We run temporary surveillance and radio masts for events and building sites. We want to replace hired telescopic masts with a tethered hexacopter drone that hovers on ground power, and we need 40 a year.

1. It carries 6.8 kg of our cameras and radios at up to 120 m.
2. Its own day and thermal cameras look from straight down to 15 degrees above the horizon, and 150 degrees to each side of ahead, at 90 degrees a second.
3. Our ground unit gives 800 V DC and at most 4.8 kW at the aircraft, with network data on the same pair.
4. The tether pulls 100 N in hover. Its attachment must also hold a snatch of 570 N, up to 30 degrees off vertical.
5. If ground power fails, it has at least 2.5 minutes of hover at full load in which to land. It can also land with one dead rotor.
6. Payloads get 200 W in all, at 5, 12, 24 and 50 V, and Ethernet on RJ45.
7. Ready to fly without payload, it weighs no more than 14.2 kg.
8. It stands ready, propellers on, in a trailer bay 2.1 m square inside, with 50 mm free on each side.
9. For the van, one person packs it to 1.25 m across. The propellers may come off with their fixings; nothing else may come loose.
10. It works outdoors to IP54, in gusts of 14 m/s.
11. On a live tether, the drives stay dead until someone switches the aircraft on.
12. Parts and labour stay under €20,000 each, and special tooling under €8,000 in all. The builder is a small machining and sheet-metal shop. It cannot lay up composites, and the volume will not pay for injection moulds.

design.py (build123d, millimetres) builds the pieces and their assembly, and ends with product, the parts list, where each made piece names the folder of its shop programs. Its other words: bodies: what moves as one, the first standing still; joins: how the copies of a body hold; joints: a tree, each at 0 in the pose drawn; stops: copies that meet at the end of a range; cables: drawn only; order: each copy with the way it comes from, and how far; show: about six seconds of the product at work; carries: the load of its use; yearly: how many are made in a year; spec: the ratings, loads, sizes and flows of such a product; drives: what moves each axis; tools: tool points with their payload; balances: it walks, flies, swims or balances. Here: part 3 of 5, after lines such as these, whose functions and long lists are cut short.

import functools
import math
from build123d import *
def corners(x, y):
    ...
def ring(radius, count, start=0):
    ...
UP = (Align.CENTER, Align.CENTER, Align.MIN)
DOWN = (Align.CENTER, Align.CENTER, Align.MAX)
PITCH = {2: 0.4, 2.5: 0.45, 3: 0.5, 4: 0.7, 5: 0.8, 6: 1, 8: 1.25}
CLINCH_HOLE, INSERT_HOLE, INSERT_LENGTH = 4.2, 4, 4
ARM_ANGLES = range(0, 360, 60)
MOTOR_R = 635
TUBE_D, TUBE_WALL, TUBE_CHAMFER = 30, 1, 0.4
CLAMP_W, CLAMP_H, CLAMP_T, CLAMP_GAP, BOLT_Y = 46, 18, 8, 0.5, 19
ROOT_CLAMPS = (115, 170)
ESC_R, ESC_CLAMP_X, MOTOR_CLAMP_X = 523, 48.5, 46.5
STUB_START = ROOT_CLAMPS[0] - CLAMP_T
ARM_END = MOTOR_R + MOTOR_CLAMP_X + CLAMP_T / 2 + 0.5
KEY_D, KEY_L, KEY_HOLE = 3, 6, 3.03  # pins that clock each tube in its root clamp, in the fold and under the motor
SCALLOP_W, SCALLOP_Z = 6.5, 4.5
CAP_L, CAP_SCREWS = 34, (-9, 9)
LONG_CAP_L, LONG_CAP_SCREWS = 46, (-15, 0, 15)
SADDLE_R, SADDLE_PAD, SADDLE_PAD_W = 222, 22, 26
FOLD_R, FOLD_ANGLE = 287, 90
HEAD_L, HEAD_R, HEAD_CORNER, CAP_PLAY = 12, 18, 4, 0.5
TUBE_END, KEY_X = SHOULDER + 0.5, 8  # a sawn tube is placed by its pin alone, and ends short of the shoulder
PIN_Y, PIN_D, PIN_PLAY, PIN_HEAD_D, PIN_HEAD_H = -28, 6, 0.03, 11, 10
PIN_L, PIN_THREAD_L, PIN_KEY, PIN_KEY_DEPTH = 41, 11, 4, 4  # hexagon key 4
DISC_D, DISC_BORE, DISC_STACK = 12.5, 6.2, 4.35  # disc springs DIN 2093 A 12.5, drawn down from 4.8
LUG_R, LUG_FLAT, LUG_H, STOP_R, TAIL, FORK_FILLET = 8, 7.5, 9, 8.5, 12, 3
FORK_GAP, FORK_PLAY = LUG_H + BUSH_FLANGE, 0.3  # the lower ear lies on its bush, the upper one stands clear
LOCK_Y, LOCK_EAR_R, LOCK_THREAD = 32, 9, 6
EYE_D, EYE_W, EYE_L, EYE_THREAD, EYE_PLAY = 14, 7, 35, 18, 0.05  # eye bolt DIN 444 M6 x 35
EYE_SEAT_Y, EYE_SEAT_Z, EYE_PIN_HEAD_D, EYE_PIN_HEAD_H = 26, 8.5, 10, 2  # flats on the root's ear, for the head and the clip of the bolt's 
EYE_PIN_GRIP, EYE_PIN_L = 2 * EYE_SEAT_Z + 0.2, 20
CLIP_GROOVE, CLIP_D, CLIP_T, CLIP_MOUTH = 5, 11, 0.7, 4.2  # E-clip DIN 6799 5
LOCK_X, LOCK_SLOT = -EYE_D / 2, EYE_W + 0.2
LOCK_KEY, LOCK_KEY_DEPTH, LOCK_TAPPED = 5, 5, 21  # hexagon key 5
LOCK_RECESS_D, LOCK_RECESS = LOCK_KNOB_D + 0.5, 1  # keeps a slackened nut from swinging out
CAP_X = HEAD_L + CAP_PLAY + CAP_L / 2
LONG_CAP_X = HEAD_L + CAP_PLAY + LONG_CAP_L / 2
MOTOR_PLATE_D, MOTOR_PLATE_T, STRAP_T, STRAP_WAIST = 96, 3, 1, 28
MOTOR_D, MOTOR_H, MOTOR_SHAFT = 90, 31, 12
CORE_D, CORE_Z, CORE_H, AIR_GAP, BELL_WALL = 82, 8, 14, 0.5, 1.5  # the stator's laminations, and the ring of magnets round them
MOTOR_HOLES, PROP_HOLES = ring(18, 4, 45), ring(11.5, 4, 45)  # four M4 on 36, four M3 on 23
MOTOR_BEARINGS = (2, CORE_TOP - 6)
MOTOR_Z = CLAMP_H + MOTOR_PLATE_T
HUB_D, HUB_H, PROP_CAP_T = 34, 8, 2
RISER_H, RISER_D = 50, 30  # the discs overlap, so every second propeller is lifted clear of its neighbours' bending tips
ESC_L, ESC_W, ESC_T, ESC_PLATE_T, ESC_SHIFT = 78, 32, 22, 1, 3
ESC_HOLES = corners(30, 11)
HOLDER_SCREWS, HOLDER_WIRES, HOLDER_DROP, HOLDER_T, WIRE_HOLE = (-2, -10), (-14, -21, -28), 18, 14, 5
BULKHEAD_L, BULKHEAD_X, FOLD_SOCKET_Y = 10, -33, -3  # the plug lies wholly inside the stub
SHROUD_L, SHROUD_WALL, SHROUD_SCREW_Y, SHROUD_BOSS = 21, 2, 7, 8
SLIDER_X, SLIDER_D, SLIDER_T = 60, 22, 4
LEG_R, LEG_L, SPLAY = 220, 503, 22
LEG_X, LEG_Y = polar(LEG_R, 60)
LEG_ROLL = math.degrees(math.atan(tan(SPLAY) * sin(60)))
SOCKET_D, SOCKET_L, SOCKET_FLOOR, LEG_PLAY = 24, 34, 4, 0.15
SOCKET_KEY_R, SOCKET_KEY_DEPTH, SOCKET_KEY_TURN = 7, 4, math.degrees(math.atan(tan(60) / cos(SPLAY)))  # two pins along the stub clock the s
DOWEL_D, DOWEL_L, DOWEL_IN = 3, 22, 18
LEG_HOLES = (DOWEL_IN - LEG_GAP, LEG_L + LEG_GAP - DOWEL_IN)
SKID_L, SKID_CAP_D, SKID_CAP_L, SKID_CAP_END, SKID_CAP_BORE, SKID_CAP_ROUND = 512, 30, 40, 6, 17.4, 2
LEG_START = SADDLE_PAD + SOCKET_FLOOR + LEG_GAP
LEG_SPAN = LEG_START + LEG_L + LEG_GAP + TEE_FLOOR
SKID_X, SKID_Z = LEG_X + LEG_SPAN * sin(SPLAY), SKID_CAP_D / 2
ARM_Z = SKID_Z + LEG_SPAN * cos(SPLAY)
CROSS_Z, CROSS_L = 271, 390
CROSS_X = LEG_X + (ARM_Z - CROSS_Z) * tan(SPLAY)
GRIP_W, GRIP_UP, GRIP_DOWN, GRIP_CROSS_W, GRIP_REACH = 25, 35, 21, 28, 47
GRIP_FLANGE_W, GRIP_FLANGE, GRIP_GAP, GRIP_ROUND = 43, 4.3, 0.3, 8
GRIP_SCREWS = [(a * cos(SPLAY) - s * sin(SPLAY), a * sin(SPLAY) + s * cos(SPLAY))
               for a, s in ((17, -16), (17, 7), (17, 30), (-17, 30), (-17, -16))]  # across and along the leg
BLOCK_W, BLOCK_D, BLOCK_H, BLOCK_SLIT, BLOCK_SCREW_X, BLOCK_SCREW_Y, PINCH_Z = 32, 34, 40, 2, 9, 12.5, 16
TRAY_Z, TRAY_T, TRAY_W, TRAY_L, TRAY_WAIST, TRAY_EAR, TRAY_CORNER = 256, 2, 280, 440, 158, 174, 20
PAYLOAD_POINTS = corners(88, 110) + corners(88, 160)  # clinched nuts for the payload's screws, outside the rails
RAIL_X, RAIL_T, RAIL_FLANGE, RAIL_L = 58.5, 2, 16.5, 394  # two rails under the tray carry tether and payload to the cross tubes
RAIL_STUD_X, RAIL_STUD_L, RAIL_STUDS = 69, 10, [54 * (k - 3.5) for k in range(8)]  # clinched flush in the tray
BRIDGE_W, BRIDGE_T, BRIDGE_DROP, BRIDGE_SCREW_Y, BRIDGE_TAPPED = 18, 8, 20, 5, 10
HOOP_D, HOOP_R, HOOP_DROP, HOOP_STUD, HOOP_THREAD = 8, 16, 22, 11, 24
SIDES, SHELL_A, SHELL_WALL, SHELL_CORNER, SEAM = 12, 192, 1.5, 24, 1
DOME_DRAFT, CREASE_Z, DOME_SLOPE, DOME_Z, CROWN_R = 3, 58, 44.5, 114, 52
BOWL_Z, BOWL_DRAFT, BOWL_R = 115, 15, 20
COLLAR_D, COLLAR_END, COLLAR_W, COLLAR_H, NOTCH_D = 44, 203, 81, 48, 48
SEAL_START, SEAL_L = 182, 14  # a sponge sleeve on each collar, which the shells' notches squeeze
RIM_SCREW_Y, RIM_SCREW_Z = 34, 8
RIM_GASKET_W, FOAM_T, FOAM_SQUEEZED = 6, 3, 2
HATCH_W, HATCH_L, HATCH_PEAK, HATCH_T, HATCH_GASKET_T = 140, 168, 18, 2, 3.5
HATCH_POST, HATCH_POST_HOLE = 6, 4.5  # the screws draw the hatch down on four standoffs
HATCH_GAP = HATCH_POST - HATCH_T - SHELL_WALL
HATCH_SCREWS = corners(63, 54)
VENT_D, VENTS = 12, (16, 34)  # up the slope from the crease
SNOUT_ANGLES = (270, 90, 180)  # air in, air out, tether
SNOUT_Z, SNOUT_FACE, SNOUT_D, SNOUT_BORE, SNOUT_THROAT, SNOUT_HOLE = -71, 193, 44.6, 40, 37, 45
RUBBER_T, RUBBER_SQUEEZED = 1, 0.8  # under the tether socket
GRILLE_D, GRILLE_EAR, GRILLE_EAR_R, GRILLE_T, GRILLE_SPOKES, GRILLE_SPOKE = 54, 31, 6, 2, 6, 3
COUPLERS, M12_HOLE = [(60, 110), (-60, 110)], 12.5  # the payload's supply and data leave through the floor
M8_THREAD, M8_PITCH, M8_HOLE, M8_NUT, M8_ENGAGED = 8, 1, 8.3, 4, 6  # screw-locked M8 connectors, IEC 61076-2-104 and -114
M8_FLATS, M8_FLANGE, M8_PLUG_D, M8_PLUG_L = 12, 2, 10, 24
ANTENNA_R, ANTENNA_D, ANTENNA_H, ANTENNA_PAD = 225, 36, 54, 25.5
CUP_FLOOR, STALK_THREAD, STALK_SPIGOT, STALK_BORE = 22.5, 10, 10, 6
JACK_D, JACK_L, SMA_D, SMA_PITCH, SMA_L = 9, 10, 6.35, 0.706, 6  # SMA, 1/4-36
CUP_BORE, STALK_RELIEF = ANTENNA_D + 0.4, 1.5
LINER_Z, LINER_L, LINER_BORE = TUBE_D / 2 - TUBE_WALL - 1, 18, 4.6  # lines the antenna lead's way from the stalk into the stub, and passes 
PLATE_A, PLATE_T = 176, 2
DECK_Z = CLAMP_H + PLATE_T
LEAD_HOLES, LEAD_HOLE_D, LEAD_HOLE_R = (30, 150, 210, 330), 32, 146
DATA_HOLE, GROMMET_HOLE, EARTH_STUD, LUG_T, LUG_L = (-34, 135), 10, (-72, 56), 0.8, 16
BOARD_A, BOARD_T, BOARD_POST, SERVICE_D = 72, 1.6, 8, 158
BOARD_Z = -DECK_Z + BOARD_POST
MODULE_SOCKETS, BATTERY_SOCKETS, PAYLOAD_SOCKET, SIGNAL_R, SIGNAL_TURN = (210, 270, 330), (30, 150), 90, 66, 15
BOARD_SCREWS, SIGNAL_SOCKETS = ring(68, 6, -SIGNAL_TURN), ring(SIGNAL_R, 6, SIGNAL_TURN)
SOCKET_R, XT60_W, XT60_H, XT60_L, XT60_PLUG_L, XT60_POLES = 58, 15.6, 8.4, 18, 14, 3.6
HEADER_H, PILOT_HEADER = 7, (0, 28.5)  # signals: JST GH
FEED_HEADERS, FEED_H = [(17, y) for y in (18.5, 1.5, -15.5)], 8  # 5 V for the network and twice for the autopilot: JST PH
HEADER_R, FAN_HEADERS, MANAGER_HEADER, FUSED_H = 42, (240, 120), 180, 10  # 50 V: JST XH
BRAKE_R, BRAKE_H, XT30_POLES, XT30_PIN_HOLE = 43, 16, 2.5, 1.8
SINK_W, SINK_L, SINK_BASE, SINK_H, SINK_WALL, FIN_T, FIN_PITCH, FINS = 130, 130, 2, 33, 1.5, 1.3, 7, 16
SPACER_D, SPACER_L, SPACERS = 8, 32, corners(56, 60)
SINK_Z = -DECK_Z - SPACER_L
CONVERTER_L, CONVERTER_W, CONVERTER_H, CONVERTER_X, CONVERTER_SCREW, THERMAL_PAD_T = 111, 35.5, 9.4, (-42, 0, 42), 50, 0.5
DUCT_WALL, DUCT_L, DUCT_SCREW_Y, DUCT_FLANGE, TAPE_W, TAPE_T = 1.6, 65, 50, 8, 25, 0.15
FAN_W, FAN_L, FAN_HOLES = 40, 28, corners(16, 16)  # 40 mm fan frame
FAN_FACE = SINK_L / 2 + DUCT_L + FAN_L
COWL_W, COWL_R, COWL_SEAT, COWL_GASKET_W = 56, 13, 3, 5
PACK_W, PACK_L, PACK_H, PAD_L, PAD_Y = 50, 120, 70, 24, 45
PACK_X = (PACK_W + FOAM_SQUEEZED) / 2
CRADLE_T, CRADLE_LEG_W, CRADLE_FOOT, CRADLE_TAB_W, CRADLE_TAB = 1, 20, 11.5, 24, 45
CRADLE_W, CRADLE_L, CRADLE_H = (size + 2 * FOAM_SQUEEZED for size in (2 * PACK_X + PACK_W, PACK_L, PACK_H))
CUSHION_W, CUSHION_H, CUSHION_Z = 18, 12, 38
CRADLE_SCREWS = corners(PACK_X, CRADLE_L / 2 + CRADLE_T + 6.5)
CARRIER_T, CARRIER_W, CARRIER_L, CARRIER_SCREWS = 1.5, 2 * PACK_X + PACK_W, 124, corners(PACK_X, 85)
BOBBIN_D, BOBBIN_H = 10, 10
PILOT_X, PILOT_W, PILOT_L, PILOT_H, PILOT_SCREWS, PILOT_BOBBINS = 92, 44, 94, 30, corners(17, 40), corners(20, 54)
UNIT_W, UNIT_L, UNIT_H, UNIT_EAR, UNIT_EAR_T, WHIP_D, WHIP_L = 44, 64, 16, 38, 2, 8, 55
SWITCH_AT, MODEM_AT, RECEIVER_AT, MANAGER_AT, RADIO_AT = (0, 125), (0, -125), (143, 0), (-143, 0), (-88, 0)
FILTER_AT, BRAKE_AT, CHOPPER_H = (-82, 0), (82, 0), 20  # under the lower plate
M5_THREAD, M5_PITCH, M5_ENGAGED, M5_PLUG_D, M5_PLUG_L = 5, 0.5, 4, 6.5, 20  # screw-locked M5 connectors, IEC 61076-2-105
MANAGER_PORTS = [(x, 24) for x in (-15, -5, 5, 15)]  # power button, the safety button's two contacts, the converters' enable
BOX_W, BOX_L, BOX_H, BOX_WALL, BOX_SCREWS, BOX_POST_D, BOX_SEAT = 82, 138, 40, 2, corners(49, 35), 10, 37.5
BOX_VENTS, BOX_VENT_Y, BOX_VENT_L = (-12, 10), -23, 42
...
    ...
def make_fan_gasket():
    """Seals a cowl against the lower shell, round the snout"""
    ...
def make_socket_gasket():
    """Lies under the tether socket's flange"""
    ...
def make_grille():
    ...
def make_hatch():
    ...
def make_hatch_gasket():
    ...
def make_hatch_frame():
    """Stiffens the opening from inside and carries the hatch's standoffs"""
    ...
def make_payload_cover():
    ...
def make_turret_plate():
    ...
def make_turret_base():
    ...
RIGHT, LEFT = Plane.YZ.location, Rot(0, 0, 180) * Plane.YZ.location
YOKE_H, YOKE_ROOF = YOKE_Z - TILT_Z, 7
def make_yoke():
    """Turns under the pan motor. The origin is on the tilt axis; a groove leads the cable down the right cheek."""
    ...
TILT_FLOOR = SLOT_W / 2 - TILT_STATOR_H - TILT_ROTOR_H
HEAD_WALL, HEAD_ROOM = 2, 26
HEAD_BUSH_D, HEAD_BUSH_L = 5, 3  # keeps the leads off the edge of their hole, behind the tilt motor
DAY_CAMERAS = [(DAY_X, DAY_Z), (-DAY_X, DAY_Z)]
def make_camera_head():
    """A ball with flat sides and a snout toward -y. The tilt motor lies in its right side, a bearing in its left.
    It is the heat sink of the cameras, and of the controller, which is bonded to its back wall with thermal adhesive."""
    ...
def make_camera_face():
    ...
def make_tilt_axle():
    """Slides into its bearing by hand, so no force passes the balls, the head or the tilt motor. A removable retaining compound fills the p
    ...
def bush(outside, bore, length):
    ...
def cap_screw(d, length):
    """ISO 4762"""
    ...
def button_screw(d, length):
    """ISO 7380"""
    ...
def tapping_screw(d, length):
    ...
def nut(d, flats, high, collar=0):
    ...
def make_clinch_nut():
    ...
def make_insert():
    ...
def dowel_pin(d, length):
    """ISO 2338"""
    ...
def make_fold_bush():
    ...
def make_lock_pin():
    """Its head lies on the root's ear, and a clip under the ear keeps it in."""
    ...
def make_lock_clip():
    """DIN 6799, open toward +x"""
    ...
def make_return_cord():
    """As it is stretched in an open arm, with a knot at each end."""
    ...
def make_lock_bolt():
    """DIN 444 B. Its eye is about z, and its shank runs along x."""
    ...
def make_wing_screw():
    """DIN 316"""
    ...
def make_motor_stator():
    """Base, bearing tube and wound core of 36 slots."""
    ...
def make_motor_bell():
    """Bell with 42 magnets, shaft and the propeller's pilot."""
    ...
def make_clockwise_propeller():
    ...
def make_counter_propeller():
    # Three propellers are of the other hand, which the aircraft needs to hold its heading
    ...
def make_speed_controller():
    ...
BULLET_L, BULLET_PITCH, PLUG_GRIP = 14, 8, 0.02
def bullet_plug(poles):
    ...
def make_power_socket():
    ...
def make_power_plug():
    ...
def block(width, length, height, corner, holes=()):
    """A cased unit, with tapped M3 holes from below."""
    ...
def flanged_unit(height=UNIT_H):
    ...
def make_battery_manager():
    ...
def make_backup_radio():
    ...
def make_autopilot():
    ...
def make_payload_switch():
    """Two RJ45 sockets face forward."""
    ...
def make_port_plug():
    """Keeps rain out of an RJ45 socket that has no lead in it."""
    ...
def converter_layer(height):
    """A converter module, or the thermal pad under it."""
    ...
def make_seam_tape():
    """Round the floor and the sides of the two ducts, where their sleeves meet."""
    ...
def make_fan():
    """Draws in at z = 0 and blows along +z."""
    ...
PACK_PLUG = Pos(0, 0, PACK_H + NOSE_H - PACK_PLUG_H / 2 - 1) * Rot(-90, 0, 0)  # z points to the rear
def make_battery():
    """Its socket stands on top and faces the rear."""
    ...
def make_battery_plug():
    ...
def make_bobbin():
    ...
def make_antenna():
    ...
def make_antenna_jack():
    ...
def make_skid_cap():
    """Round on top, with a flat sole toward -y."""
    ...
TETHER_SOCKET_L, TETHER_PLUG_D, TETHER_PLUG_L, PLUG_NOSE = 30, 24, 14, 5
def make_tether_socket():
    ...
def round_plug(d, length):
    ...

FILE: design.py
def make_earth_lug():
    with BuildPart() as part:
        with BuildSketch():
            Circle(4)
            Rectangle(LUG_L / 2, 4, align=(Align.MAX, Align.CENTER))
        extrude(amount=LUG_T)
        with Locations((-LUG_L, 0)):
            Box(LUG_L / 2 + 1, 4, 4, align=(Align.MIN, Align.CENTER, Align.MIN))
        Hole(4.3 / 2)
    return part.part


def grommet(sheet, hole=GROMMET_HOLE):
    with BuildPart() as part:
        for z, align in ((0, DOWN), (sheet, UP)):
            with Locations((0, 0, z)):
                Cylinder(hole / 2 + 1, 1.5, align=align)
        Cylinder(hole / 2, sheet, align=UP)
        Hole((hole - 5) / 2)
    return part.part


def make_vent_membrane():
    """Covers the two holes under a hood from inside."""
    with BuildPart() as part:
        with BuildSketch(Plane.YZ):
            with Locations((0, sum(VENTS) / 2)):
                SlotCenterToCenter(VENTS[1] - VENTS[0], VENT_D + 8, rotation=90)
        extrude(amount=-0.5)
    return part.part


def panel_connector(wall):
    """Goes into its hole from inside, with a nut outside; z = 0 is the wall's outer face. It ends inside in a second thread, or in its potted lead."""
    with BuildPart() as part:
        with BuildSketch(Plane.XY.offset(-wall)):
            RegularPolygon(M8_FLATS / 2, 6, major_radius=False)
        extrude(amount=-M8_FLANGE)
        with Locations((0, 0, M8_NUT + M8_ENGAGED)):
            Cylinder(M8_THREAD / 2, M8_NUT + wall + M8_FLANGE + 2 * M8_ENGAGED, align=DOWN)
    return part.part


def screw_plug(d, length, thread, engaged):
    """A moulded-on round plug with its coupling nut."""
    with BuildPart() as part:
        Cylinder(d / 2, length, align=UP)
        chamfer(part.edges().group_by(Axis.Z)[-1], 0.15 * d)
        Cylinder(thread / 2, engaged + 1, align=UP, mode=Mode.SUBTRACT)
    return part.part


BUTTON_L, STOP_L = 16, 28


def make_push_button():
    with BuildPart() as part:
        Cylinder(16 / 2, 2, align=UP)
        chamfer(part.edges().group_by(Axis.Z)[-1], 1)
        Cylinder(9 / 2, 4, align=UP)
        Cylinder(12 / 2, BUTTON_L, align=DOWN)
    return part.part


def make_stop_button():
    with BuildPart() as part:
        Cylinder(20 / 2, 10, align=UP)
        with Locations((0, 0, 10)):
            Cylinder(29 / 2, 9, align=UP)
        fillet(part.edges().group_by(Axis.Z)[-1], 4)
        Cylinder(16 / 2, STOP_L, align=DOWN)
    return part.part


def make_payload_socket():
    with BuildPart() as part:
        add(nut(6, 15, 3))
        Cylinder(12 / 2, BOX_SOCKET_L, align=DOWN)
        Cylinder(12 / 2, 12, align=UP)
        with Locations((0, 0, 12)):
            Hole(9 / 2, 8)
    return part.part


def gimbal_half(d, height, bore, holes, thread):
    """Stator or rotor of a hollow-shaft gimbal motor, with tapped holes in its face at z = 0."""
    with BuildPart() as part:
        add(bush(d, bore, height))
        with Locations(*holes):
            Cylinder(thread / 2, min(height - 0.4, 5), align=UP, mode=Mode.SUBTRACT)
    return part.part


def camera(d, rim, length):
    """Lens barrel with a rim that lies on the face, and a domed window."""
    with BuildPart() as part:
        Cylinder(d / 2, length, align=DOWN)
        with BuildSketch(Plane.XZ):
            with BuildLine():
                Polyline((0, 1.2 + d / 12), (0, 0), (rim / 2, 0), (rim / 2, 1.2), (d / 2, 1.2))
                TangentArc((0, 1.2 + d / 12), (d / 2, 1.2), tangent=(1, 0))
            make_face()
        revolve(axis=Axis.Z)
    return part.part


def make_thermal_camera():
    with BuildPart() as part:
        add(camera(THERMAL_D, THERMAL_D + 5, 9))
        Box(17, 17, 16, align=DOWN)
    return part.part


# ---------------------------------------------------------------- Places
FLIP, ALONG = Rot(180, 0, 0), Rot(0, 90, 0)  # upside down; z turned along x
HUB = Pos(0, 0, ARM_Z)
ARMS = [HUB * Rot(0, 0, a) for a in ARM_ANGLES]
FOLD = Pos(FOLD_R, 0, 0)
BULKHEAD, SLIDER = (FOLD * Pos(x, 0, 0) * Plane.YZ.location for x in (BULKHEAD_X, SLIDER_X))
UNDER_FORK = FOLD * Pos(0, PIN_Y, -HEAD_R - DISC_STACK)
EYE = FOLD * Pos(LOCK_X, LOCK_Y, 0)
FOLD_PLUG = BULKHEAD * ON_EDGE
MOTOR = Pos(MOTOR_R, 0, MOTOR_Z)
ESC = Pos(ESC_R, 0, 0) * Rot(90, 0, 0)  # z points to the side that carries the controller
ESC_BODY = ESC * Pos(ESC_SHIFT, 0, CLAMP_H + ESC_PLATE_T)
STRAP = Pos(MOTOR_R, 0, -CLAMP_H - STRAP_T)
LOW_ARMS, HIGH_ARMS = (1, 3, 5), (0, 2, 4)  # clockwise and counter-clockwise rotors
ANTENNA_ARMS, LEG_ARMS = (0, 3), (1, 5, 2, 4)  # the right pair of legs, then the left
HUBS = [arm * MOTOR * Pos(0, 0, MOTOR_H + RISER_H * (k in HIGH_ARMS)) for k, arm in enumerate(ARMS)]
SADDLES = [arm * Pos(SADDLE_R, 0, 0) * Rot({1: 180 - LEG_ROLL, 4: 180 - LEG_ROLL, 2: 180 + LEG_ROLL, 5: 180 + LEG_ROLL}.get(k, 0), 0, 0) for k, arm in enumerate(ARMS)]
SIDE_TURNS = [Rot(0, 0, 0), Rot(0, 0, 180)]
LEGS = [turn * Pos(LEG_X, s * t * LEG_Y, ARM_Z) * Rot(0, 180 - SPLAY, 0) for turn, s in zip(SIDE_TURNS, (1, -1)) for t in (1, -1)]  # z runs down the leg
TEES = [leg * Pos(0, 0, LEG_SPAN) * Plane((0, 0, 0), x_dir=(0, 1, 0), z_dir=(1, 0, 0)).location * FLIP for leg in LEGS]
GRIPS = [turn * Pos(CROSS_X, s * t * LEG_Y, CROSS_Z) * Rot(90, 0, 0) for turn, s in zip(SIDE_TURNS, (1, -1)) for t in (1, -1)]
BLOCK_PLACES = [Pos(x, y, CROSS_Z) * Rot(0, 0, 180 * (y > 0)) for x, y in BLOCKS]
SNOUTS = [HUB * Rot(0, 0, a) * Pos(SNOUT_FACE, 0, SNOUT_Z) * Plane.YZ.location for a in SNOUT_ANGLES]
SINK = HUB * Pos(0, 0, SINK_Z)
DUCTS = [HUB * turn * Pos(0, SINK_L / 2 + DUCT_L, SNOUT_Z) * Rot(90, 0, 0) for turn in SIDE_TURNS]
FANS = [HUB * Pos(0, y, SNOUT_Z) * Rot(-90, 0, 0) for y in (FAN_FACE - FAN_L, -FAN_FACE)]  # both blow to the rear: one draws out, the other in
COWLS = [duct * Rot(0, 180, 0) * Pos(0, 0, FAN_L) for duct in DUCTS]
TETHER = SNOUTS[2] * Pos(0, 0, RUBBER_SQUEEZED)
STOP, START = HUB * FLIP * STOP_SEAT, HUB * FLIP * POWER_SEAT
DECK, BOARD, TRAY = HUB * Pos(0, 0, DECK_Z), HUB * Pos(0, 0, BOARD_Z + BOARD_T), Pos(0, 0, TRAY_Z)
FLOOR, UNDER_TRAY = HUB * Pos(0, 0, -CLAMP_H), Pos(0, 0, TRAY_Z - TRAY_T)
BRIDGE = UNDER_TRAY * Pos(0, 0, -BRIDGE_DROP)
MANAGER = DECK * Pos(*MANAGER_AT, 0)
POWER_SOCKETS, CONVERTER_SOCKETS = ([BOARD * Rot(0, 0, a) * Pos(SOCKET_R, 0, 0) for a in angles] for angles in ((*ARM_ANGLES, PAYLOAD_SOCKET), MODULE_SOCKETS))
CUSHIONS = [Rot(0, 0, a) * Pos(-size / 2, y, CUSHION_Z) * Plane.YZ.location
            for angles, size, stations in (((0, 180), CRADLE_W, [0]), ((90, 270), CRADLE_L, (-PACK_X, PACK_X))) for a in angles for y in stations]
CARRIER = DECK * Pos(0, 0, CARRIER_T)
PACKS = [CARRIER * Pos(x, 0, FOAM_SQUEEZED) for x in (PACK_X, -PACK_X)]
PILOT, EARTH = DECK * Pos(PILOT_X, 0, BOBBIN_H), FLOOR * Pos(*EARTH_STUD, 0) * FLIP
BOX_BACK = [TRAY * Pos(x, BOX_L / 2, z) * Rot(-90, 0, 0) for x, z in (*BOX_INLETS, BOX_SOCKET)]
SHELL_FLOOR = [HUB * Pos(x, y, -BOWL_Z) * FLIP for x, y in COUPLERS]
SUPPLY_PLUGS, DATA_PLUGS = ([floor * Pos(0, 0, -SHELL_WALL - M8_FLANGE) * FLIP, floor * Pos(0, 0, M8_NUT), back * Pos(0, 0, M8_NUT)]
                            for floor, back in zip(SHELL_FLOOR, BOX_BACK))  # in the shell, under it, and on the box
HATCH, ROOF = HUB * Pos(0, 0, DOME_Z + HATCH_GAP), HUB * Pos(0, 0, DOME_Z - SHELL_WALL - HATCH_T)
REGULATOR = TRAY * Pos(0, REGULATOR_Y, 0)
TURRET, TILT = Pos(0, TURRET_Y, TURRET_Z), Pos(0, TURRET_Y, TILT_Z)
FACE = TILT * Pos(0, -FACE_Y, 0) * Rot(90, 0, 0)


def on_arms(*places, arms=range(6)):
    return [ARMS[k] * place for k in arms for place in places]


def at(place, spots, z=0, turn=Location()):
    return [place * Pos(x, y, z) * turn for x, y in spots]


def pair(place):
    return [place, place * FLIP]


PINNED_CLAMPS = [Pos(ROOT_CLAMPS[0], 0, 0), Pos(MOTOR_R - MOTOR_CLAMP_X, 0, 0)]
ROOT_CLAMP_PLACES = [PINNED_CLAMPS[0] * FLIP, *pair(Pos(ROOT_CLAMPS[1], 0, 0))]
ESC_CLAMP_PLACES = [p for s in (-1, 1) for p in pair(ESC * Pos(s * ESC_CLAMP_X, 0, 0))]
MOTOR_CLAMP_PLACES = [PINNED_CLAMPS[1] * FLIP, *pair(Pos(MOTOR_R + MOTOR_CLAMP_X, 0, 0))]
TUBE_PINS = [*[p * Pos(0, 0, CLAMP_H - KEY_L) for p in PINNED_CLAMPS], *at(FOLD, ring(KEY_X, 2, 180), TUBE_D / 2 - TUBE_WALL)]
PADS = [p for z in (0, CRADLE_H - FOAM_T) for p in at(CARRIER, corners(PACK_X, PAD_Y), z)] + at(PACKS[1], [(PACK_W / 2, y) for y in (-PAD_Y, PAD_Y)], PACK_H / 2, ALONG)
MOTOR_BOLTS, ESC_BOLTS = corners(MOTOR_CLAMP_X, BOLT_Y), corners(ESC_CLAMP_X, BOLT_Y)
RIM_SCREWS = [HUB * p for p in rim_screws(RIM_SCREW_Z, DOME_DRAFT) + rim_screws(-RIM_SCREW_Z, BOWL_DRAFT)]

if __name__ == "__main__":
    tube_clamp, stub_tube, arm_tube, sleeve_cap, long_cap = make_tube_clamp(), make_stub_tube(), make_arm_tube(), make_sleeve_cap(), make_long_cap()
    fold_root, fold_knuckle, fold_pin, fold_bush, lock_bolt = make_fold_root(), make_fold_knuckle(), make_fold_pin(), make_fold_bush(), make_lock_bolt()
    motor_plate, motor_strap, controller_plate, wire_holder, arm_plug = make_motor_plate(), make_motor_strap(), make_controller_plate(), make_wire_holder(), make_arm_plug()
    stator, bell, motor_bearing, controller = make_motor_stator(), make_motor_bell(), bush(21, MOTOR_SHAFT, 5), make_speed_controller()
    clockwise, counter, propeller_cap, riser, phase_plug, supply_plug = make_clockwise_propeller(), make_counter_propeller(), make_propeller_cap(), make_riser(), bullet_plug(3), bullet_plug(2)
    antenna_saddle, antenna_mount, antenna, leg_saddle, leg_socket = make_antenna_saddle(), make_antenna_mount(), make_antenna(), make_leg_saddle(), make_leg_socket()
    leg, skid, skid_tee, skid_cap, dowel, cross_tube = make_leg(), make_skid(), make_skid_tee(), make_skid_cap(), dowel_pin(DOWEL_D, DOWEL_L), make_cross_tube()
    clamp_cap, clamp_back, tray_link, tray_block, wing_screw = make_tray_clamp_cap(), make_tray_clamp_back(), make_tray_link(), make_tray_block(), make_wing_screw()
    collar, rim_gasket, hood, snout, grille = make_arm_collar(), make_rim_gasket(), make_vent_hood(), make_snout(), make_grille()
    spacer, converter, thermal_pad, duct, fan, cowl = make_sink_spacer(), converter_layer(CONVERTER_H), converter_layer(THERMAL_PAD_T), make_duct(), make_fan(), make_fan_cowl()
    pad, cushion, battery, battery_plug = make_battery_pad(), make_battery_cushion(), make_battery(), make_battery_plug()
    pinned_clamp, controller_clamp, key_pin, stop_pin, bulkhead = make_pinned_clamp(), make_controller_clamp(), dowel_pin(KEY_D, KEY_L), dowel_pin(PAN_STOP_D, PAN_STOP_L), make_stub_bulkhead()
    disc_springs, lock_pin, lock_clip, knurled_nut = bush(DISC_D, DISC_BORE, DISC_STACK), make_lock_pin(), make_lock_clip(), make_lock_nut()
    shroud, slider, cord, rail, rail_stud = make_plug_shroud(), make_lead_slider(), make_return_cord(), make_tray_rail(), Cylinder(3 / 2, RAIL_STUD_L, align=UP)
    coupler, inlet, m8_nut, m8_plug = panel_connector(SHELL_WALL), panel_connector(BOX_WALL), nut(M8_THREAD, 13, M8_NUT), screw_plug(M8_PLUG_D, M8_PLUG_L, M8_THREAD, M8_ENGAGED)
    collar_seal, jack, m5_plug = bush(COLLAR_D + 2 * FOAM_T, COLLAR_D, SEAL_L), make_antenna_jack(), screw_plug(M5_PLUG_D, M5_PLUG_L, M5_THREAD, M5_ENGAGED)
    unit, bobbin, power_socket, power_plug, header = flanged_unit(), make_bobbin(), make_power_socket(), make_power_plug(), block(4.4, 6, HEADER_H, 0.3)
    day_camera, clinch_nut, insert, board_post, regulator_post = camera(DAY_D, DAY_D + 3, 9), make_clinch_nut(), make_insert(), bush(CLINCH_HOLE, 3, BOARD_POST), nut(3, 5.5, REGULATOR_POST)
    lead_grommet, fan_gasket, hatch_post = grommet(PLATE_T, LEAD_HOLE_D), make_fan_gasket(), bush(CLINCH_HOLE, 3, HATCH_POST)
    lock_nut, pin_nut, hoop_lock_nut, hoop_nut, gland_nut = nut(3, 5.5, 2.4, 1.6), nut(PIN_D, 10, 5.2, 1.8), nut(HOOP_D, 13, 6.8, 2.4), nut(HOOP_D, 13, 4), nut(12, 18, 6)
    socket, button, tapping = functools.cache(cap_screw), functools.cache(button_screw), functools.cache(tapping_screw)

    assembly = Compound(children=[
        FLOOR * Pos(0, 0, -PLATE_T) * make_lower_plate(),  # Lower plate-1
        DECK * Pos(0, 0, -PLATE_T) * make_upper_plate(),  # Upper plate-1
        DECK * Pos(*DATA_HOLE, -PLATE_T) * grommet(PLATE_T),  # Deck grommet-1
        *[p * lead_grommet for p in at(DECK, LEAD_SPOTS, -PLATE_T)],  # Lead grommet
        *[p * tube_clamp for p in on_arms(*ROOT_CLAMP_PLACES, *MOTOR_CLAMP_PLACES)],  # Tube clamp
        *[p * controller_clamp for p in on_arms(*ESC_CLAMP_PLACES)],  # Controller clamp
        *[p * pinned_clamp for p in on_arms(*PINNED_CLAMPS)],  # Pinned clamp
        *[p * key_pin for p in on_arms(*TUBE_PINS)],  # Tube pin
        *[p * socket(3, 45) for p in on_arms(*at(Pos(), sleeve_holes(ROOT_CLAMPS), DECK_Z), *at(ESC, ESC_BOLTS, -CLAMP_H, FLIP), *at(MOTOR, MOTOR_BOLTS))],  # Clamp bolt
        *[p * lock_nut for p in on_arms(*at(Pos(), sleeve_holes(ROOT_CLAMPS), -DECK_Z, FLIP), *at(ESC, ESC_BOLTS, CLAMP_H + ESC_PLATE_T), *at(STRAP, MOTOR_BOLTS, 0, FLIP))],  # Clamp nut
        *[p * stub_tube for p in on_arms(Pos(STUB_START, 0, 0))],  # Stub tube
        *[p * bulkhead for p in on_arms(BULKHEAD)],  # Stub bulkhead
        *[p * power_socket for p in on_arms(FOLD_PLUG * Pos(-XT60_L, 0, 0))],  # Fold socket
        *[p * insert for p in on_arms(BULKHEAD * Pos(SHROUD_SCREW_Y, 0))],  # Bulkhead insert
        *[p * power_plug for p in on_arms(FOLD_PLUG)],  # Fold plug
        *[p * shroud for p in on_arms(BULKHEAD)],  # Plug shroud
        *[p * socket(3, 25) for p in on_arms(BULKHEAD * Pos(SHROUD_SCREW_Y, 0, SHROUD_L))],  # Shroud screw
        *[p * collar for p in ARMS],  # Arm collar
        *[p * insert for p in on_arms(*COLLAR_INSERTS)],  # Collar insert
        *[p * collar_seal for p in on_arms(Pos(SEAL_START, 0, 0) * ALONG)],  # Collar seal
        *[p * fold_root for p in on_arms(FOLD)],  # Fold root
        *[p * fold_bush for p in on_arms(*[FOLD * Pos(0, PIN_Y, 0) * turn * Pos(0, 0, LUG_H) for turn in pair(Pos())])],  # Fold bush
        *[p * lock_bolt for p in on_arms(EYE)],  # Lock bolt
        *[p * lock_pin for p in on_arms(EYE * Pos(0, 0, EYE_SEAT_Z))],  # Lock pin
        *[p * lock_clip for p in on_arms(EYE * Pos(0, 0, EYE_SEAT_Z - EYE_PIN_GRIP - CLIP_T) * Rot(0, 0, -90))],  # Lock clip
        *[p * sleeve_cap for p in on_arms(FOLD * Pos(-CAP_X, 0, 0))],  # Sleeve cap
        *[p * socket(3, 10) for p in on_arms(*at(FOLD * Pos(-CAP_X, 0, 0), sleeve_holes(CAP_SCREWS), SCALLOP_Z))],  # Sleeve screw
        *[p * fold_knuckle for p in on_arms(FOLD)],  # Fold knuckle
        *[p * long_cap for p in on_arms(FOLD * Pos(LONG_CAP_X, 0, 0))],  # Long cap
        *[p * socket(3, 10) for p in on_arms(*at(FOLD * Pos(LONG_CAP_X, 0, 0), sleeve_holes(LONG_CAP_SCREWS), SCALLOP_Z))],  # Knuckle screw
        *[p * fold_pin for p in on_arms(FOLD * Pos(0, PIN_Y, FORK_GAP))],  # Fold pin
        *[p * disc_springs for p in on_arms(UNDER_FORK)],  # Disc springs
        *[p * pin_nut for p in on_arms(UNDER_FORK * FLIP)],  # Pin nut
        *[p * knurled_nut for p in on_arms(FOLD * Pos(HEAD_L - LOCK_RECESS, LOCK_Y, 0) * ALONG)],  # Lock nut
        *[p * arm_tube for p in on_arms(FOLD * Pos(TUBE_END, 0, 0))],  # Arm tube
        *[p * arm_plug for p in on_arms(Pos(ARM_END, 0, 0) * Plane.YZ.location)],  # Arm plug
        *[p * slider for p in on_arms(SLIDER)],  # Lead slider
        *[p * cord for p in on_arms(SLIDER)],  # Return cord
        *[p * controller_plate for p in on_arms(ESC * Pos(0, 0, CLAMP_H))],  # Controller plate
        *[p * controller for p in on_arms(ESC_BODY)],  # Speed controller
        *[p * button(3, 6) for p in on_arms(*at(ESC_BODY, ESC_HOLES, -ESC_PLATE_T, FLIP))],  # Controller screw
        *[p * phase_plug for p in on_arms(ESC_BODY * Pos(-ESC_L / 2 - BULLET_L, 0, ESC_T / 2 + 1))],  # Phase plug
        *[p * supply_plug for p in on_arms(ESC_BODY * Pos(ESC_L / 2, BULLET_PITCH / 2, ESC_T / 2 + 1))],  # Supply plug
        *[p * motor_plate for p in on_arms(MOTOR * Pos(0, 0, -MOTOR_PLATE_T))],  # Motor plate
        *[p * motor_strap for p in on_arms(STRAP)],  # Motor strap
        *[p * wire_holder for p in on_arms(STRAP)],  # Wire holder
        *[p * tapping(2.2, 6.5) for p in on_arms(*at(STRAP, [(0, y) for y in HOLDER_SCREWS], STRAP_T))],  # Holder screw
        *[p * stator for p in on_arms(MOTOR)],  # Motor stator
        *[p * motor_bearing for p in on_arms(*[MOTOR * Pos(0, 0, z) for z in MOTOR_BEARINGS])],  # Motor bearing
        *[p * bell for p in on_arms(MOTOR)],  # Motor bell
        *[p * socket(4, 8) for p in on_arms(*at(MOTOR, MOTOR_HOLES, -MOTOR_PLATE_T, FLIP))],  # Motor screw
        *[HUBS[k] * clockwise for k in LOW_ARMS],  # Clockwise propeller
        *[HUBS[k] * counter for k in HIGH_ARMS],  # Counter propeller
        *[HUBS[k] * Pos(0, 0, -RISER_H) * riser for k in HIGH_ARMS],  # Riser
        *[p * Pos(0, 0, HUB_H) * propeller_cap for p in HUBS],  # Propeller cap
        *[p * button(3, 16) for k in LOW_ARMS for p in at(HUBS[k], PROP_HOLES, HUB_H + PROP_CAP_T)],  # Propeller screw
        *[p * socket(3, 65) for k in HIGH_ARMS for p in at(HUBS[k], PROP_HOLES, HUB_H + PROP_CAP_T)],  # Riser screw

        *[p * FLIP * sleeve_cap for p in SADDLES],  # Saddle cap
        *[p * socket(3, 10) for saddle in SADDLES for p in at(saddle * FLIP, sleeve_holes(CAP_SCREWS), SCALLOP_Z)],  # Saddle screw
        *[SADDLES[k] * antenna_saddle for k in ANTENNA_ARMS],  # Antenna saddle
        *[p * antenna_mount for p in on_arms(Pos(ANTENNA_R, 0, ANTENNA_PAD), arms=ANTENNA_ARMS)],  # Antenna mount
        *[p * bush(STALK_BORE + 0.1, LINER_BORE, LINER_L) for p in on_arms(Pos(ANTENNA_R, 0, LINER_Z), arms=ANTENNA_ARMS)],  # Lead bush
        *[p * jack for p in on_arms(Pos(ANTENNA_R, 0, ANTENNA_PAD + CUP_FLOOR), arms=ANTENNA_ARMS)],  # Antenna jack
        *[p * antenna for p in on_arms(Pos(ANTENNA_R, 0, ANTENNA_PAD + CUP_FLOOR), arms=ANTENNA_ARMS)],  # Antenna

        *[SADDLES[k] * leg_saddle for k in LEG_ARMS],  # Leg saddle
        *[p * key_pin for k in LEG_ARMS for p in at(SADDLES[k] * LEG_PAD, ring(SOCKET_KEY_R, 2), -KEY_L / 2)],  # Socket pin
        *[p * Pos(0, 0, SADDLE_PAD) * leg_socket for p in LEGS],  # Leg socket
        *[p * Pos(0, 0, SADDLE_PAD + SOCKET_FLOOR) * socket(5, 10) for p in LEGS],  # Socket screw
        *[p * Pos(0, 0, LEG_START) * Rot(0, -90, 0) * leg for p in LEGS],  # Leg
        *[p * Pos(-DOWEL_L / 2, 0, LEG_START + z) * ALONG * dowel for p in LEGS for z in LEG_HOLES],  # Leg pin
        *[p * skid_tee for p in TEES],  # Skid tee
        *[turn * Pos(SKID_X, -SKID_L / 2, SKID_Z) * Rot(0, 0, 90) * skid for turn in SIDE_TURNS],  # Skid
        *[turn * Pos(SKID_X, 0, SKID_Z) * end * Pos(0, -SKID_L / 2 - SKID_CAP_END, 0) * Rot(90, 0, 0) * skid_cap for turn in SIDE_TURNS for end in SIDE_TURNS[::-1]],  # Skid cap
        *[p * clamp_cap for p in GRIPS],  # Tray clamp cap
        *[p * clamp_back for p in GRIPS],  # Tray clamp back
        *[p * socket(3, 8) for grip in GRIPS for p in at(grip, GRIP_SCREWS, GRIP_FLANGE)],  # Tray clamp screw
        *[Pos(-CROSS_L / 2, y, CROSS_Z) * cross_tube for y in (LEG_Y, -LEG_Y)],  # Cross tube
        *[Pos(math.copysign(CROSS_X - GRIP_REACH, x), y, CROSS_Z) * Rot(0, math.copysign(90, -x), 0) * tray_link for x, y in BLOCKS],  # Tray link
        *[p * tray_block for p in BLOCK_PLACES],  # Tray block
        *[p * Pos(0, -BLOCK_D / 2, PINCH_Z) * Rot(90, 0, math.copysign(35, -x * y)) * wing_screw for p, (x, y) in zip(BLOCK_PLACES, BLOCKS)],  # Wing screw
        UNDER_TRAY * make_tray(),  # Tray-1
        UNDER_TRAY * Pos(*TURRET_LEAD, 0) * grommet(TRAY_T),  # Tray grommet-1
        *[p * button(4, 12) for p in at(UNDER_TRAY, TRAY_SCREWS, 0, FLIP)],  # Tray screw
        *[UNDER_TRAY * turn * Pos(RAIL_X, 0, 0) * rail for turn in SIDE_TURNS],  # Tray rail
        *[p * rail_stud for p in at(TRAY, TRAY_STUDS, 0, FLIP)],  # Rail stud
        *[p * lock_nut for p in at(UNDER_TRAY, TRAY_STUDS, -RAIL_T, FLIP)],  # Rail nut
        *[p * clinch_nut for p in at(UNDER_TRAY, PAYLOAD_POINTS, 0, FLIP)],  # Payload nut
        BRIDGE * make_hoop_bridge(),  # Hoop bridge-1
        *[BRIDGE * p * Pos(0, 0, RAIL_T) * socket(3, 10) for p in BRIDGE_SCREWS],  # Bridge screw
        BRIDGE * Pos(0, 0, BRIDGE_T / 2) * Rot(0, 0, 90) * make_tether_hoop(),  # Tether hoop-1
        *[p * hoop_nut for p in at(BRIDGE, ring(HOOP_R, 2), -BRIDGE_T / 2, FLIP)],  # Hoop nut
        *[p * hoop_lock_nut for p in at(BRIDGE, ring(HOOP_R, 2), BRIDGE_T / 2)],  # Hoop lock nut

        SINK * make_heat_sink(),  # Heat sink-1
        *[p * spacer for p in at(SINK, SPACERS)],  # Sink spacer
        *[p * socket(3, 40) for p in at(FLOOR, SPACERS)],  # Sink screw
        *[SINK * Pos(x, 0, 0) * thermal_pad for x in CONVERTER_X],  # Thermal pad
        *[SINK * Pos(x, 0, THERMAL_PAD_T) * converter for x in CONVERTER_X],  # Converter module
        *[p * socket(3, 16) for p in at(SINK, CONVERTER_SCREWS, THERMAL_PAD_T + CONVERTER_H)],  # Converter screw
        *[p * duct for p in DUCTS],  # Duct
        *[p * insert for place in DUCTS for p in at(place, FAN_HOLES, 0, FLIP)],  # Duct insert
        SINK * make_seam_tape(),  # Seam tape-1
        *[HUB * Pos(x, y, SNOUT_Z) * Rot(0, math.copysign(90, x), 0) * button(3, 6) for x, y in corners(SINK_W / 2 + DUCT_WALL, DUCT_SCREW_Y)],  # Duct screw
        *[p * fan for p in FANS],  # Fan
        *[p * cowl for p in COWLS],  # Fan cowl
        *[p * socket(3, 35) for place in COWLS for p in at(place, FAN_HOLES, COWL_SEAT)],  # Fan screw
        *[p * COWL_FACE * fan_gasket for p in COWLS],  # Fan gasket
        HUB * Pos(*FILTER_AT, -DECK_Z) * FLIP * unit,  # Tether filter-1
        HUB * Pos(*BRAKE_AT, -DECK_Z) * FLIP * flanged_unit(CHOPPER_H),  # Brake chopper-1
        EARTH * Cylinder(4 / 2, 10, align=UP),  # Earth stud-1
        EARTH * Pos(0, 0, PLATE_T) * make_earth_lug(),  # Earth lug-1
        EARTH * Pos(0, 0, PLATE_T + LUG_T) * nut(4, 7, 3.2, 1.8),  # Earth nut-1
        *[p * board_post for p in at(FLOOR, BOARD_SCREWS, -PLATE_T)],  # Board standoff
        BOARD * Pos(0, 0, -BOARD_T) * make_distribution_board(),  # Distribution board-1
        *[p * socket(3, 6) for p in at(BOARD, BOARD_SCREWS) + at(REGULATOR, REGULATOR_SCREWS, REGULATOR_POST + BOARD_T)],  # Board screw
        *[p * power_socket for p in POWER_SOCKETS],  # Power socket
        *[p * Pos(XT60_L, 0, 0) * power_plug for p in POWER_SOCKETS],  # Power plug
        *[p * power_socket for p in CONVERTER_SOCKETS],  # Converter socket
        *[p * Pos(XT60_L, 0, 0) * power_plug for p in CONVERTER_SOCKETS],  # Converter plug
        *[BOARD * Rot(0, 0, a + SIGNAL_TURN) * Pos(SIGNAL_R, 0, 0) * header for a in ARM_ANGLES],  # Signal plug
        *[p * block(4.5, 6, FEED_H, 0.3) for p in at(BOARD, FEED_HEADERS)],  # Feed plug
        *[BOARD * Rot(0, 0, a) * Pos(HEADER_R, 0, 0) * block(5.8, 7.5, FUSED_H, 0.3) for a in (*FAN_HEADERS, MANAGER_HEADER)],  # Auxiliary plug
        BOARD * Pos(BRAKE_R, 0, 0) * block(5.2, 10.2, BRAKE_H, 1),  # Brake plug-1
        BOARD * Pos(*PILOT_HEADER, 0) * block(13, 4.4, HEADER_H, 0.3),  # Autopilot plug-1
        *[p * clinch_nut for p in at(FLOOR, UNDER_SCREWS) + at(DECK, UNIT_SCREWS + CARRIER_SCREWS, -PLATE_T, FLIP) + at(DECK, CRADLE_SCREWS, 0, FLIP)],  # Clinch nut
        *[p * socket(3, 6) for p in at(HUB, UNDER_SCREWS, -DECK_Z - UNIT_EAR_T, FLIP) + at(DECK, UNIT_SCREWS, UNIT_EAR_T)],  # Deck screw
        DECK * make_equipment_carrier(),  # Equipment carrier-1
        *[p * socket(3, 6) for p in at(CARRIER, CARRIER_SCREWS)],  # Carrier screw
        DECK * Pos(*SWITCH_AT, 0) * unit,  # Network switch-1
        DECK * Pos(*MODEM_AT, 0) * unit,  # Tether modem-1
        DECK * Pos(*RECEIVER_AT, 0) * unit,  # Navigation receiver-1
        MANAGER * make_battery_manager(),  # Battery manager-1
        *[p * m5_plug for p in at(MANAGER, MANAGER_PORTS[:3], UNIT_H)],  # Button plug
        MANAGER * Pos(*MANAGER_PORTS[3], UNIT_H) * m5_plug,  # Enable plug-1
        DECK * Pos(*RADIO_AT, 0) * make_backup_radio(),  # Backup radio-1
        *[p * pad for p in PADS],  # Battery pad
        *[CARRIER * p * cushion for p in CUSHIONS],  # Battery cushion
        *[p * battery for p in PACKS],  # Battery
        *[p * PACK_PLUG * battery_plug for p in PACKS],  # Battery plug
        CARRIER * make_battery_cradle(),  # Battery cradle-1
        *[p * socket(3, 6) for p in at(CARRIER, CRADLE_SCREWS, CRADLE_T)],  # Cradle screw
        *[p * bobbin for p in at(DECK, DECK_BOBBINS) + at(TURRET, TURRET_BOBBINS, TURRET_PLATE_T)],  # Bobbin
        *[p * button(3, 6) for p in at(DECK, DECK_BOBBINS, -PLATE_T, FLIP) + at(PILOT, PILOT_BOBBINS, PLATE_T) + at(TURRET, TURRET_BOBBINS, 0, FLIP) + at(TRAY * Pos(0, TURRET_Y, 0), TURRET_BOBBINS)],  # Bobbin screw
        PILOT * make_autopilot_deck(),  # Autopilot deck-1
        PILOT * Pos(0, 0, PLATE_T) * make_autopilot(),  # Autopilot-1
        *[p * button(3, 6) for p in at(PILOT, PILOT_SCREWS, 0, FLIP) + at(UNDER_TRAY, PORT_SCREWS + BRICK_SCREWS, 0, FLIP)],  # Unit screw

        HUB * make_dome(),  # Dome-1
        HUB * FLIP * make_lower_shell(),  # Lower shell-1
        *[p * button(3, 6) for p in RIM_SCREWS],  # Rim screw
        *[p * rim_gasket for p in on_arms(Pos(0, 0, -SEAM))],  # Rim gasket
        *[HUB * p * hood for p in HOODS],  # Vent hood
        *[HUB * p * Pos(-SHELL_WALL, 0, 0) * make_vent_membrane() for p in HOODS],  # Vent membrane
        ROOF * make_hatch_frame(),  # Hatch frame-1
        *[p * hatch_post for p in at(ROOF, HATCH_SCREWS)],  # Hatch standoff
        HATCH * Pos(0, 0, -HATCH_GAP) * make_hatch_gasket(),  # Hatch gasket-1
        HATCH * make_hatch(),  # Hatch-1
        *[p * button(3, 6) for p in at(HATCH, HATCH_SCREWS, HATCH_T)],  # Hatch screw
        *[p * snout for p in SNOUTS],  # Snout
        *[p * insert for place in SNOUTS for p in at(place, ring(GRILLE_EAR, 2))],  # Snout insert
        *[p * grille for p in SNOUTS[:2]],  # Grille
        SNOUTS[2] * make_socket_gasket(),  # Socket gasket-1
        TETHER * make_tether_socket(),  # Tether socket-1
        TETHER * Pos(0, 0, -TETHER_SOCKET_L) * round_plug(TETHER_PLUG_D, TETHER_PLUG_L),  # Tether plug-1
        *[p * button(3, 6) for place in (*SNOUTS[:2], TETHER) for p in at(place, ring(GRILLE_EAR, 2), GRILLE_T)],  # Grille screw
        SHELL_FLOOR[0] * coupler,  # Supply coupler-1
        SHELL_FLOOR[1] * coupler,  # Data coupler-1
        *[p * m8_nut for p in SHELL_FLOOR + BOX_BACK[:2]],  # Connector nut
        *[p * m8_plug for p in SUPPLY_PLUGS],  # Supply lead plug
        *[p * m8_plug for p in DATA_PLUGS],  # Data lead plug
        *[p * FLIP * gland_nut for p in (START * Pos(0, 0, -SHELL_WALL), BOX_BACK[2] * Pos(0, 0, -BOX_WALL))],  # Gland nut
        STOP * make_stop_button(),  # Safety button-1
        STOP * Pos(0, 0, -SHELL_WALL) * FLIP * nut(16, 24, 8),  # Button nut-1
        START * make_push_button(),  # Power button-1

        TRAY * make_payload_cover(),  # Payload cover-1
        TRAY * Pos(sum(BOX_VENTS) / 2, BOX_VENT_Y, BOX_H - BOX_WALL) * FLIP * block(48, BOX_VENT_L + 10, 0.5, 3),  # Box membrane-1
        BOX_BACK[0] * inlet,  # Supply inlet-1
        BOX_BACK[1] * inlet,  # Data inlet-1
        BOX_BACK[2] * make_payload_socket(),  # Payload socket-1
        *[p * socket(3, 45) for p in at(TRAY, BOX_SCREWS, BOX_SEAT)],  # Cover bolt
        *[p * lock_nut for p in at(UNDER_TRAY, BOX_SCREWS, 0, FLIP)],  # Cover nut
        *[p * regulator_post for p in at(REGULATOR, REGULATOR_SCREWS)],  # Payload standoff
        *[p * button(3, 6) for p in at(REGULATOR, REGULATOR_SCREWS, -TRAY_T, FLIP)],  # Standoff screw
        REGULATOR * Pos(0, 0, REGULATOR_POST) * make_payload_board(),  # Payload board-1
        *[p * block(5.8, 12.4, REGULATOR_PLUG_H, 0.3) for p in at(REGULATOR, REGULATOR_PLUGS, REGULATOR_POST + BOARD_T)],  # Payload plug
        REGULATOR * Pos(*LOW_PLUG, REGULATOR_POST + BOARD_T) * block(4.5, 15.9, LOW_PLUG_H, 0.3),  # Low-voltage plug-1
        TRAY * Pos(PORT_X, PORT_Y, 0) * make_payload_switch(),  # Payload switch-1
        *[p * make_port_plug() for p in at(TRAY * Pos(PORT_X, PORT_Y - PORT_L / 2, PORT_H / 2) * Rot(90, 0, 0), ring(RJ45_X, 2))],  # Port plug
        TRAY * Pos(*BRICK_AT, 0) * block(BRICK_W, BRICK_L, BRICK_H, 1, [(0, y - BRICK_AT[1]) for x, y in BRICK_SCREWS]),  # Payload converter-1
        TRAY * Pos(OUTLET_X - XT60_L, 0, OUTLET_Z) * power_socket,  # Payload outlet-1

        TURRET * make_turret_plate(),  # Turret plate-1
        TURRET * grommet(TURRET_PLATE_T),  # Turret grommet-1
        TURRET * make_turret_base(),  # Turret base-1
        *[p * stop_pin for p in (TURRET * Pos(0, -PAN_STOP_R, -PAN_STOP_L), TILT * Pos(0, PAN_STOP_R, YOKE_H - PAN_STOP_IN))],  # Pan stop
        TURRET * Pos(0, 0, -BASE_TOP) * FLIP * gimbal_half(PAN_D, PAN_STATOR_H, PAN_BORE, PAN_HOLES, 2.5),  # Pan stator-1
        TILT * Pos(0, 0, YOKE_H) * gimbal_half(PAN_D, PAN_ROTOR_H, PAN_BORE, PAN_HOLES, 2.5),  # Pan rotor-1
        *[p * socket(2.5, 8) for p in at(TURRET, PAN_HOLES, TURRET_PLATE_T)],  # Pan screw
        *[p * socket(2.5, 10) for p in at(TILT, PAN_HOLES, YOKE_H - YOKE_ROOF, FLIP)],  # Yoke screw
        TILT * make_yoke(),  # Yoke-1
        TILT * RIGHT * Pos(0, 0, SLOT_W / 2) * Rot(0, 180, 0) * gimbal_half(TILT_D, TILT_STATOR_H, TILT_BORE, TILT_STATOR_HOLES, 2),  # Tilt stator-1
        TILT * RIGHT * Pos(0, 0, TILT_FLOOR) * gimbal_half(TILT_D, TILT_ROTOR_H, TILT_BORE, TILT_ROTOR_HOLES, 2),  # Tilt rotor-1
        *[p * socket(2, 8) for p in at(TILT * RIGHT, TILT_STATOR_HOLES, TILT_SEAT)],  # Tilt screw
        *[p * socket(2, 5) for p in at(TILT * RIGHT, TILT_ROTOR_HOLES, TILT_FLOOR - HEAD_WALL, FLIP)],  # Head screw
        TILT * make_camera_head(),  # Camera head-1
        TILT * RIGHT * Pos(0, 0, TILT_FLOOR - HEAD_BUSH_L) * bush(HEAD_BUSH_D, TILT_BORE, HEAD_BUSH_L),  # Head bush-1
        TILT * LEFT * Pos(0, 0, BALL_W / 2 - BEARING_W) * bush(BEARING_D, 10.6, BEARING_W),  # Tilt bearing outer-1
        TILT * LEFT * Pos(0, 0, BALL_W / 2 - BEARING_W) * bush(10.6, AXLE_D, BEARING_W),  # Tilt bearing inner-1
        TILT * LEFT * Pos(0, 0, AXLE_SEAT) * make_tilt_axle(),  # Tilt axle-1
        *[p * tapping(2.2, 6.5) for p in at(TILT * LEFT, AXLE_SCREWS, AXLE_SEAT + AXLE_HEAD_H)],  # Axle screw
        TILT * LEFT * Pos(0, TILT_STOP_R, AXLE_SEAT) * insert,  # Yoke insert-1
        TILT * LEFT * Pos(0, TILT_STOP_R, AXLE_SEAT + 1) * Cylinder(TILT_STOP_D / 2, TILT_STOP_L, align=DOWN),  # Tilt stop-1
        TILT * Pos(0, HEAD_ROOM - 4, 0) * Rot(90, 0, 0) * block(17, 32, 4, 2),  # Turret controller-1
        FACE * make_camera_face(),  # Camera face-1
        *[p * socket(2, 6) for p in at(FACE, FACE_SCREWS, FACE_T)],  # Face screw
        FACE * Pos(0, THERMAL_Z, FACE_T) * make_thermal_camera(),  # Thermal camera-1
        *[p * day_camera for p in at(FACE, DAY_CAMERAS, FACE_T)],  # Day camera
    ])


# ---------------------------------------------------------------- Product
def made(name, material, finish, **more):
    return {name: {"folder": name.lower().replace(" ", "_"), "material": material, "finish": finish, **more}}


def bought(name, what, finish=None, grams=None, **more):
    return {name: {"bought": what, **({"finish": finish} if finish else {}), **({"grams": grams} if grams else {}), **more}}


def thread(d, start, end, male=False, pitch=None):
    return {"male": male, "d": d, "pitch": pitch or PITCH[d], "from": list(start), "to": list(end)}


def tapped(d, spots, z0, z1):
    return [thread(d, (x, y, z0), (x, y, z1)) for x, y in spots]


def m8_male(start, end):
    return thread(M8_THREAD, (0, 0, start), (0, 0, end), True, M8_PITCH)


ALU, SHEET, BENT = "aluminium 6061-T6", "aluminium 7075-T6", "aluminium 5052-H32"
CARBON, BLACK, SHELL, BRIGHT, GREY = "#38383a plastic", "#1e1e20 plastic", "#626262 plastic", "aluminium", "#a8a8a4 plastic"
MOTOR_NAME = f"outrunner motor {MOTOR_D} x {MOTOR_H}, stator {CORE_D} x {CORE_H}, 100 rpm/V, 50 V, 27 A steady and 44 A peak, on two sealed 6801 bearings"
GROMMET_NAME = "rubber grommet for a 10 mm hole in 2 mm sheet"
PAN_NAME, TILT_NAME = (f"hollow-shaft gimbal motor {size}, 12 V, with magnetic encoder" for size in ("35 x 19", "23 x 7.5"))
M8_SUPPLY, M8_DATA = "M8 A-coded, four poles in two pairs, 60 V 8 A, IP67", "M8 D-coded, shielded, for Ethernet, IP67"
COUPLER_THREADS = [m8_male(M8_NUT + M8_ENGAGED, -SHELL_WALL), m8_male(-SHELL_WALL - M8_FLANGE - M8_ENGAGED, -SHELL_WALL - M8_FLANGE)]
INLET_THREADS = [m8_male(M8_NUT + M8_ENGAGED, -BOX_WALL)]
M8_FEMALE, M5_FEMALE = ([thread(d, (0, 0, 0), (0, 0, engaged + 1), pitch=pitch)] for d, pitch, engaged in ((M8_THREAD, M8_PITCH, M8_ENGAGED), (M5_THREAD, M5_PITCH, M5_ENGAGED)))

PIECES = {
    # Plates that take clinched nuts, standoffs or studs are of 6061-T6, which is soft enough to flow into them
    **made("Lower plate", ALU, CARBON), **made("Upper plate", ALU, CARBON), **made("Tube clamp", ALU, BLACK), **made("Pinned clamp", ALU, BLACK),
    **made("Stub tube", ALU, CARBON), **made("Arm tube", ALU, CARBON), **made("Stub bulkhead", "ASA", BLACK), **made("Arm collar", "ASA", CARBON),
    **made("Fold root", ALU, BRIGHT), **made("Fold knuckle", SHEET, BRIGHT), **made("Plug shroud", "ASA", BLACK), **made("Lead slider", "ASA", BLACK),
    **made("Sleeve cap", ALU, BRIGHT), **made("Long cap", ALU, BRIGHT), **made("Saddle cap", ALU, BLACK, folder="sleeve_cap"),
    **made("Fold pin", "stainless steel 420", "stainless steel", threads=[thread(PIN_D, (0, 0, -PIN_L), (0, 0, PIN_THREAD_L - PIN_L), True)]),
    **made("Lock nut", "alloy steel 42CrMo4", "zinc steel", threads=tapped(LOCK_THREAD, [(0, 0)], 0, LOCK_TAPPED)),
    **made("Arm plug", "ASA", BLACK), **made("Controller clamp", "acetal (POM)", BLACK), **made("Controller plate", SHEET, CARBON), **made("Motor plate", SHEET, CARBON),
    **made("Motor strap", SHEET, CARBON), **made("Wire holder", "ASA", GREY), **made("Riser", ALU, BLACK), **made("Propeller cap", SHEET, CARBON),

    **made("Antenna saddle", ALU, BLACK, threads=[thread(STALK_THREAD, (ANTENNA_R - SADDLE_R, 0, ANTENNA_PAD), (ANTENNA_R - SADDLE_R, 0, 13), pitch=1)]),
    **made("Antenna mount", ALU, "#707070 plastic", threads=[thread(STALK_THREAD, (0, 0, -STALK_SPIGOT), (0, 0, -STALK_RELIEF), True, 1)]),
    **made("Leg saddle", ALU, BLACK), **made("Leg socket", ALU, BRIGHT), **made("Leg", SHEET, CARBON), **made("Skid", SHEET, CARBON),
    **made("Skid tee", ALU, BRIGHT), **made("Tray clamp cap", ALU, BRIGHT), **made("Tray clamp back", ALU, BRIGHT), **made("Cross tube", ALU, CARBON),
    **made("Tray link", ALU, BRIGHT), **made("Tray block", "acetal (POM)", CARBON), **made("Tray", ALU, CARBON), **made("Tether hoop", "titanium grade 2", "titanium"),
    **made("Tray rail", BENT, CARBON), **made("Hoop bridge", ALU, BLACK),
    **made("Heat sink", "aluminium 6063-T6", BRIGHT), **made("Sink spacer", ALU, BRIGHT), **made("Duct", "ASA", BLACK), **made("Fan cowl", "ASA", BLACK),
    **made("Distribution board", "FR4", "green"), **made("Payload board", "FR4", "green"),
    **made("Battery pad", "foam", "black foam"), **made("Battery cushion", "foam", "black foam"),
    **made("Battery cradle", BENT, BRIGHT), **made("Autopilot deck", SHEET, CARBON), **made("Equipment carrier", ALU, CARBON),
    **made("Dome", "ASA", SHELL), **made("Lower shell", "ASA", SHELL), **made("Rim gasket", "foam", "black foam"), **made("Vent hood", "ASA", SHELL),
    **made("Hatch frame", ALU, BRIGHT), **made("Hatch gasket", "foam", "black foam"), **made("Hatch", SHEET, "#505052 plastic"),
    **made("Snout", "ASA", CARBON), **made("Fan gasket", "foam", "black foam"), **made("Socket gasket", "rubber EPDM", "black rubber"),
    **made("Grille", ALU, BRIGHT), **made("Payload cover", "ASA", "#2c2c2e plastic"),
    **made("Turret plate", SHEET, CARBON), **made("Turret base", ALU, "#55595c plastic"), **made("Yoke", "ASA", "#d8d8d4 plastic"),
    **made("Camera head", ALU, "#b4b4b6 plastic"), **made("Camera face", ALU, BRIGHT), **made("Tilt axle", "stainless steel 303", "stainless steel"),

    **bought("Motor stator", MOTOR_NAME, BLACK, 215, threads=tapped(4, MOTOR_HOLES, 0, 6.5)),
    **bought("Motor bearing", MOTOR_NAME, "steel", 6),
    **bought("Motor bell", MOTOR_NAME, "#101012 plastic", 125, threads=tapped(3, PROP_HOLES, MOTOR_H, MOTOR_H - 7)),
    **bought("Clockwise propeller", "carbon propeller 28 x 9.2 inch, clockwise", "#555557 plastic", 90),
    **bought("Counter propeller", "carbon propeller 28 x 9.2 inch, counter-clockwise", "#555557 plastic", 90),
    **bought("Speed controller", "sealed speed controller 50 V 60 A, set to give back 4.5 A at most and to freewheel over 55 V", "#8e9290 plastic", 75, threads=tapped(3, ESC_HOLES, 0, 6)),
    **bought("Phase plug", "three bullet plugs in a keyed sleeve, 60 A", "#b8702c plastic", 5),
    **bought("Supply plug", "two bullet plugs in a keyed sleeve, 60 A", "#8c1c1c plastic", 4),
    **bought("Fold bush", "flanged plain bush 6 x 8 x 8, flange 12 x 1, solid bronze CuSn8, tinned", "tin", 2, material="phosphor bronze"),
    **bought("Lock pin", "hinge pin 6 x 20 with head, and groove for an E-clip at 17.2, hardened stainless steel", "stainless steel", 5.5, material="stainless steel 420"),
    **bought("Return cord", "round silicone cord 3 mm, 70 Shore A, 265 between its knots when free; it pulls 8 N in an open arm and 12 N in a folded one", "black rubber", 2, material="silicone"),
    **bought("Lock bolt", "eye bolt DIN 444 B M6 x 35, class 8.8, zinc flake, with a nylon locking patch", "zinc steel", 11,
             threads=[thread(LOCK_THREAD, (EYE_L, 0, 0), (EYE_L - EYE_THREAD, 0, 0), True)]),
    **bought("Disc springs", "stack of six disc springs DIN 2093 A 12.5, three and three, 4.8 free, 2 kN at 4.35", "blackened steel", 3, material="spring steel"),
    **bought("Fold socket", "XT60 socket with two signal pins, 60 A", "#d8b818 plastic", 4), **bought("Fold plug", "XT60 plug with two signal pins, 60 A", "#d8b818 plastic", 4),
    **bought("Collar seal", "sponge sleeve 44 x 50 x 14, closed-cell EPDM", "black foam", 1, material="foam"),
    **bought("Antenna", "helical GNSS antenna 36 x 54 with SMA plug", GREY, 24, threads=[thread(SMA_D, (0, 0, 0), (0, 0, SMA_L + 1), pitch=SMA_PITCH)]),
    **bought("Antenna jack", "sealed SMA jack on a lead with MMCX plug", "brass", 4, threads=[thread(SMA_D, (0, 0, SMA_L), (0, 0, 0), True, SMA_PITCH)]),
    **bought("Skid cap", "rubber skid foot for 18 mm tube", "black rubber", 24, material="rubber"),
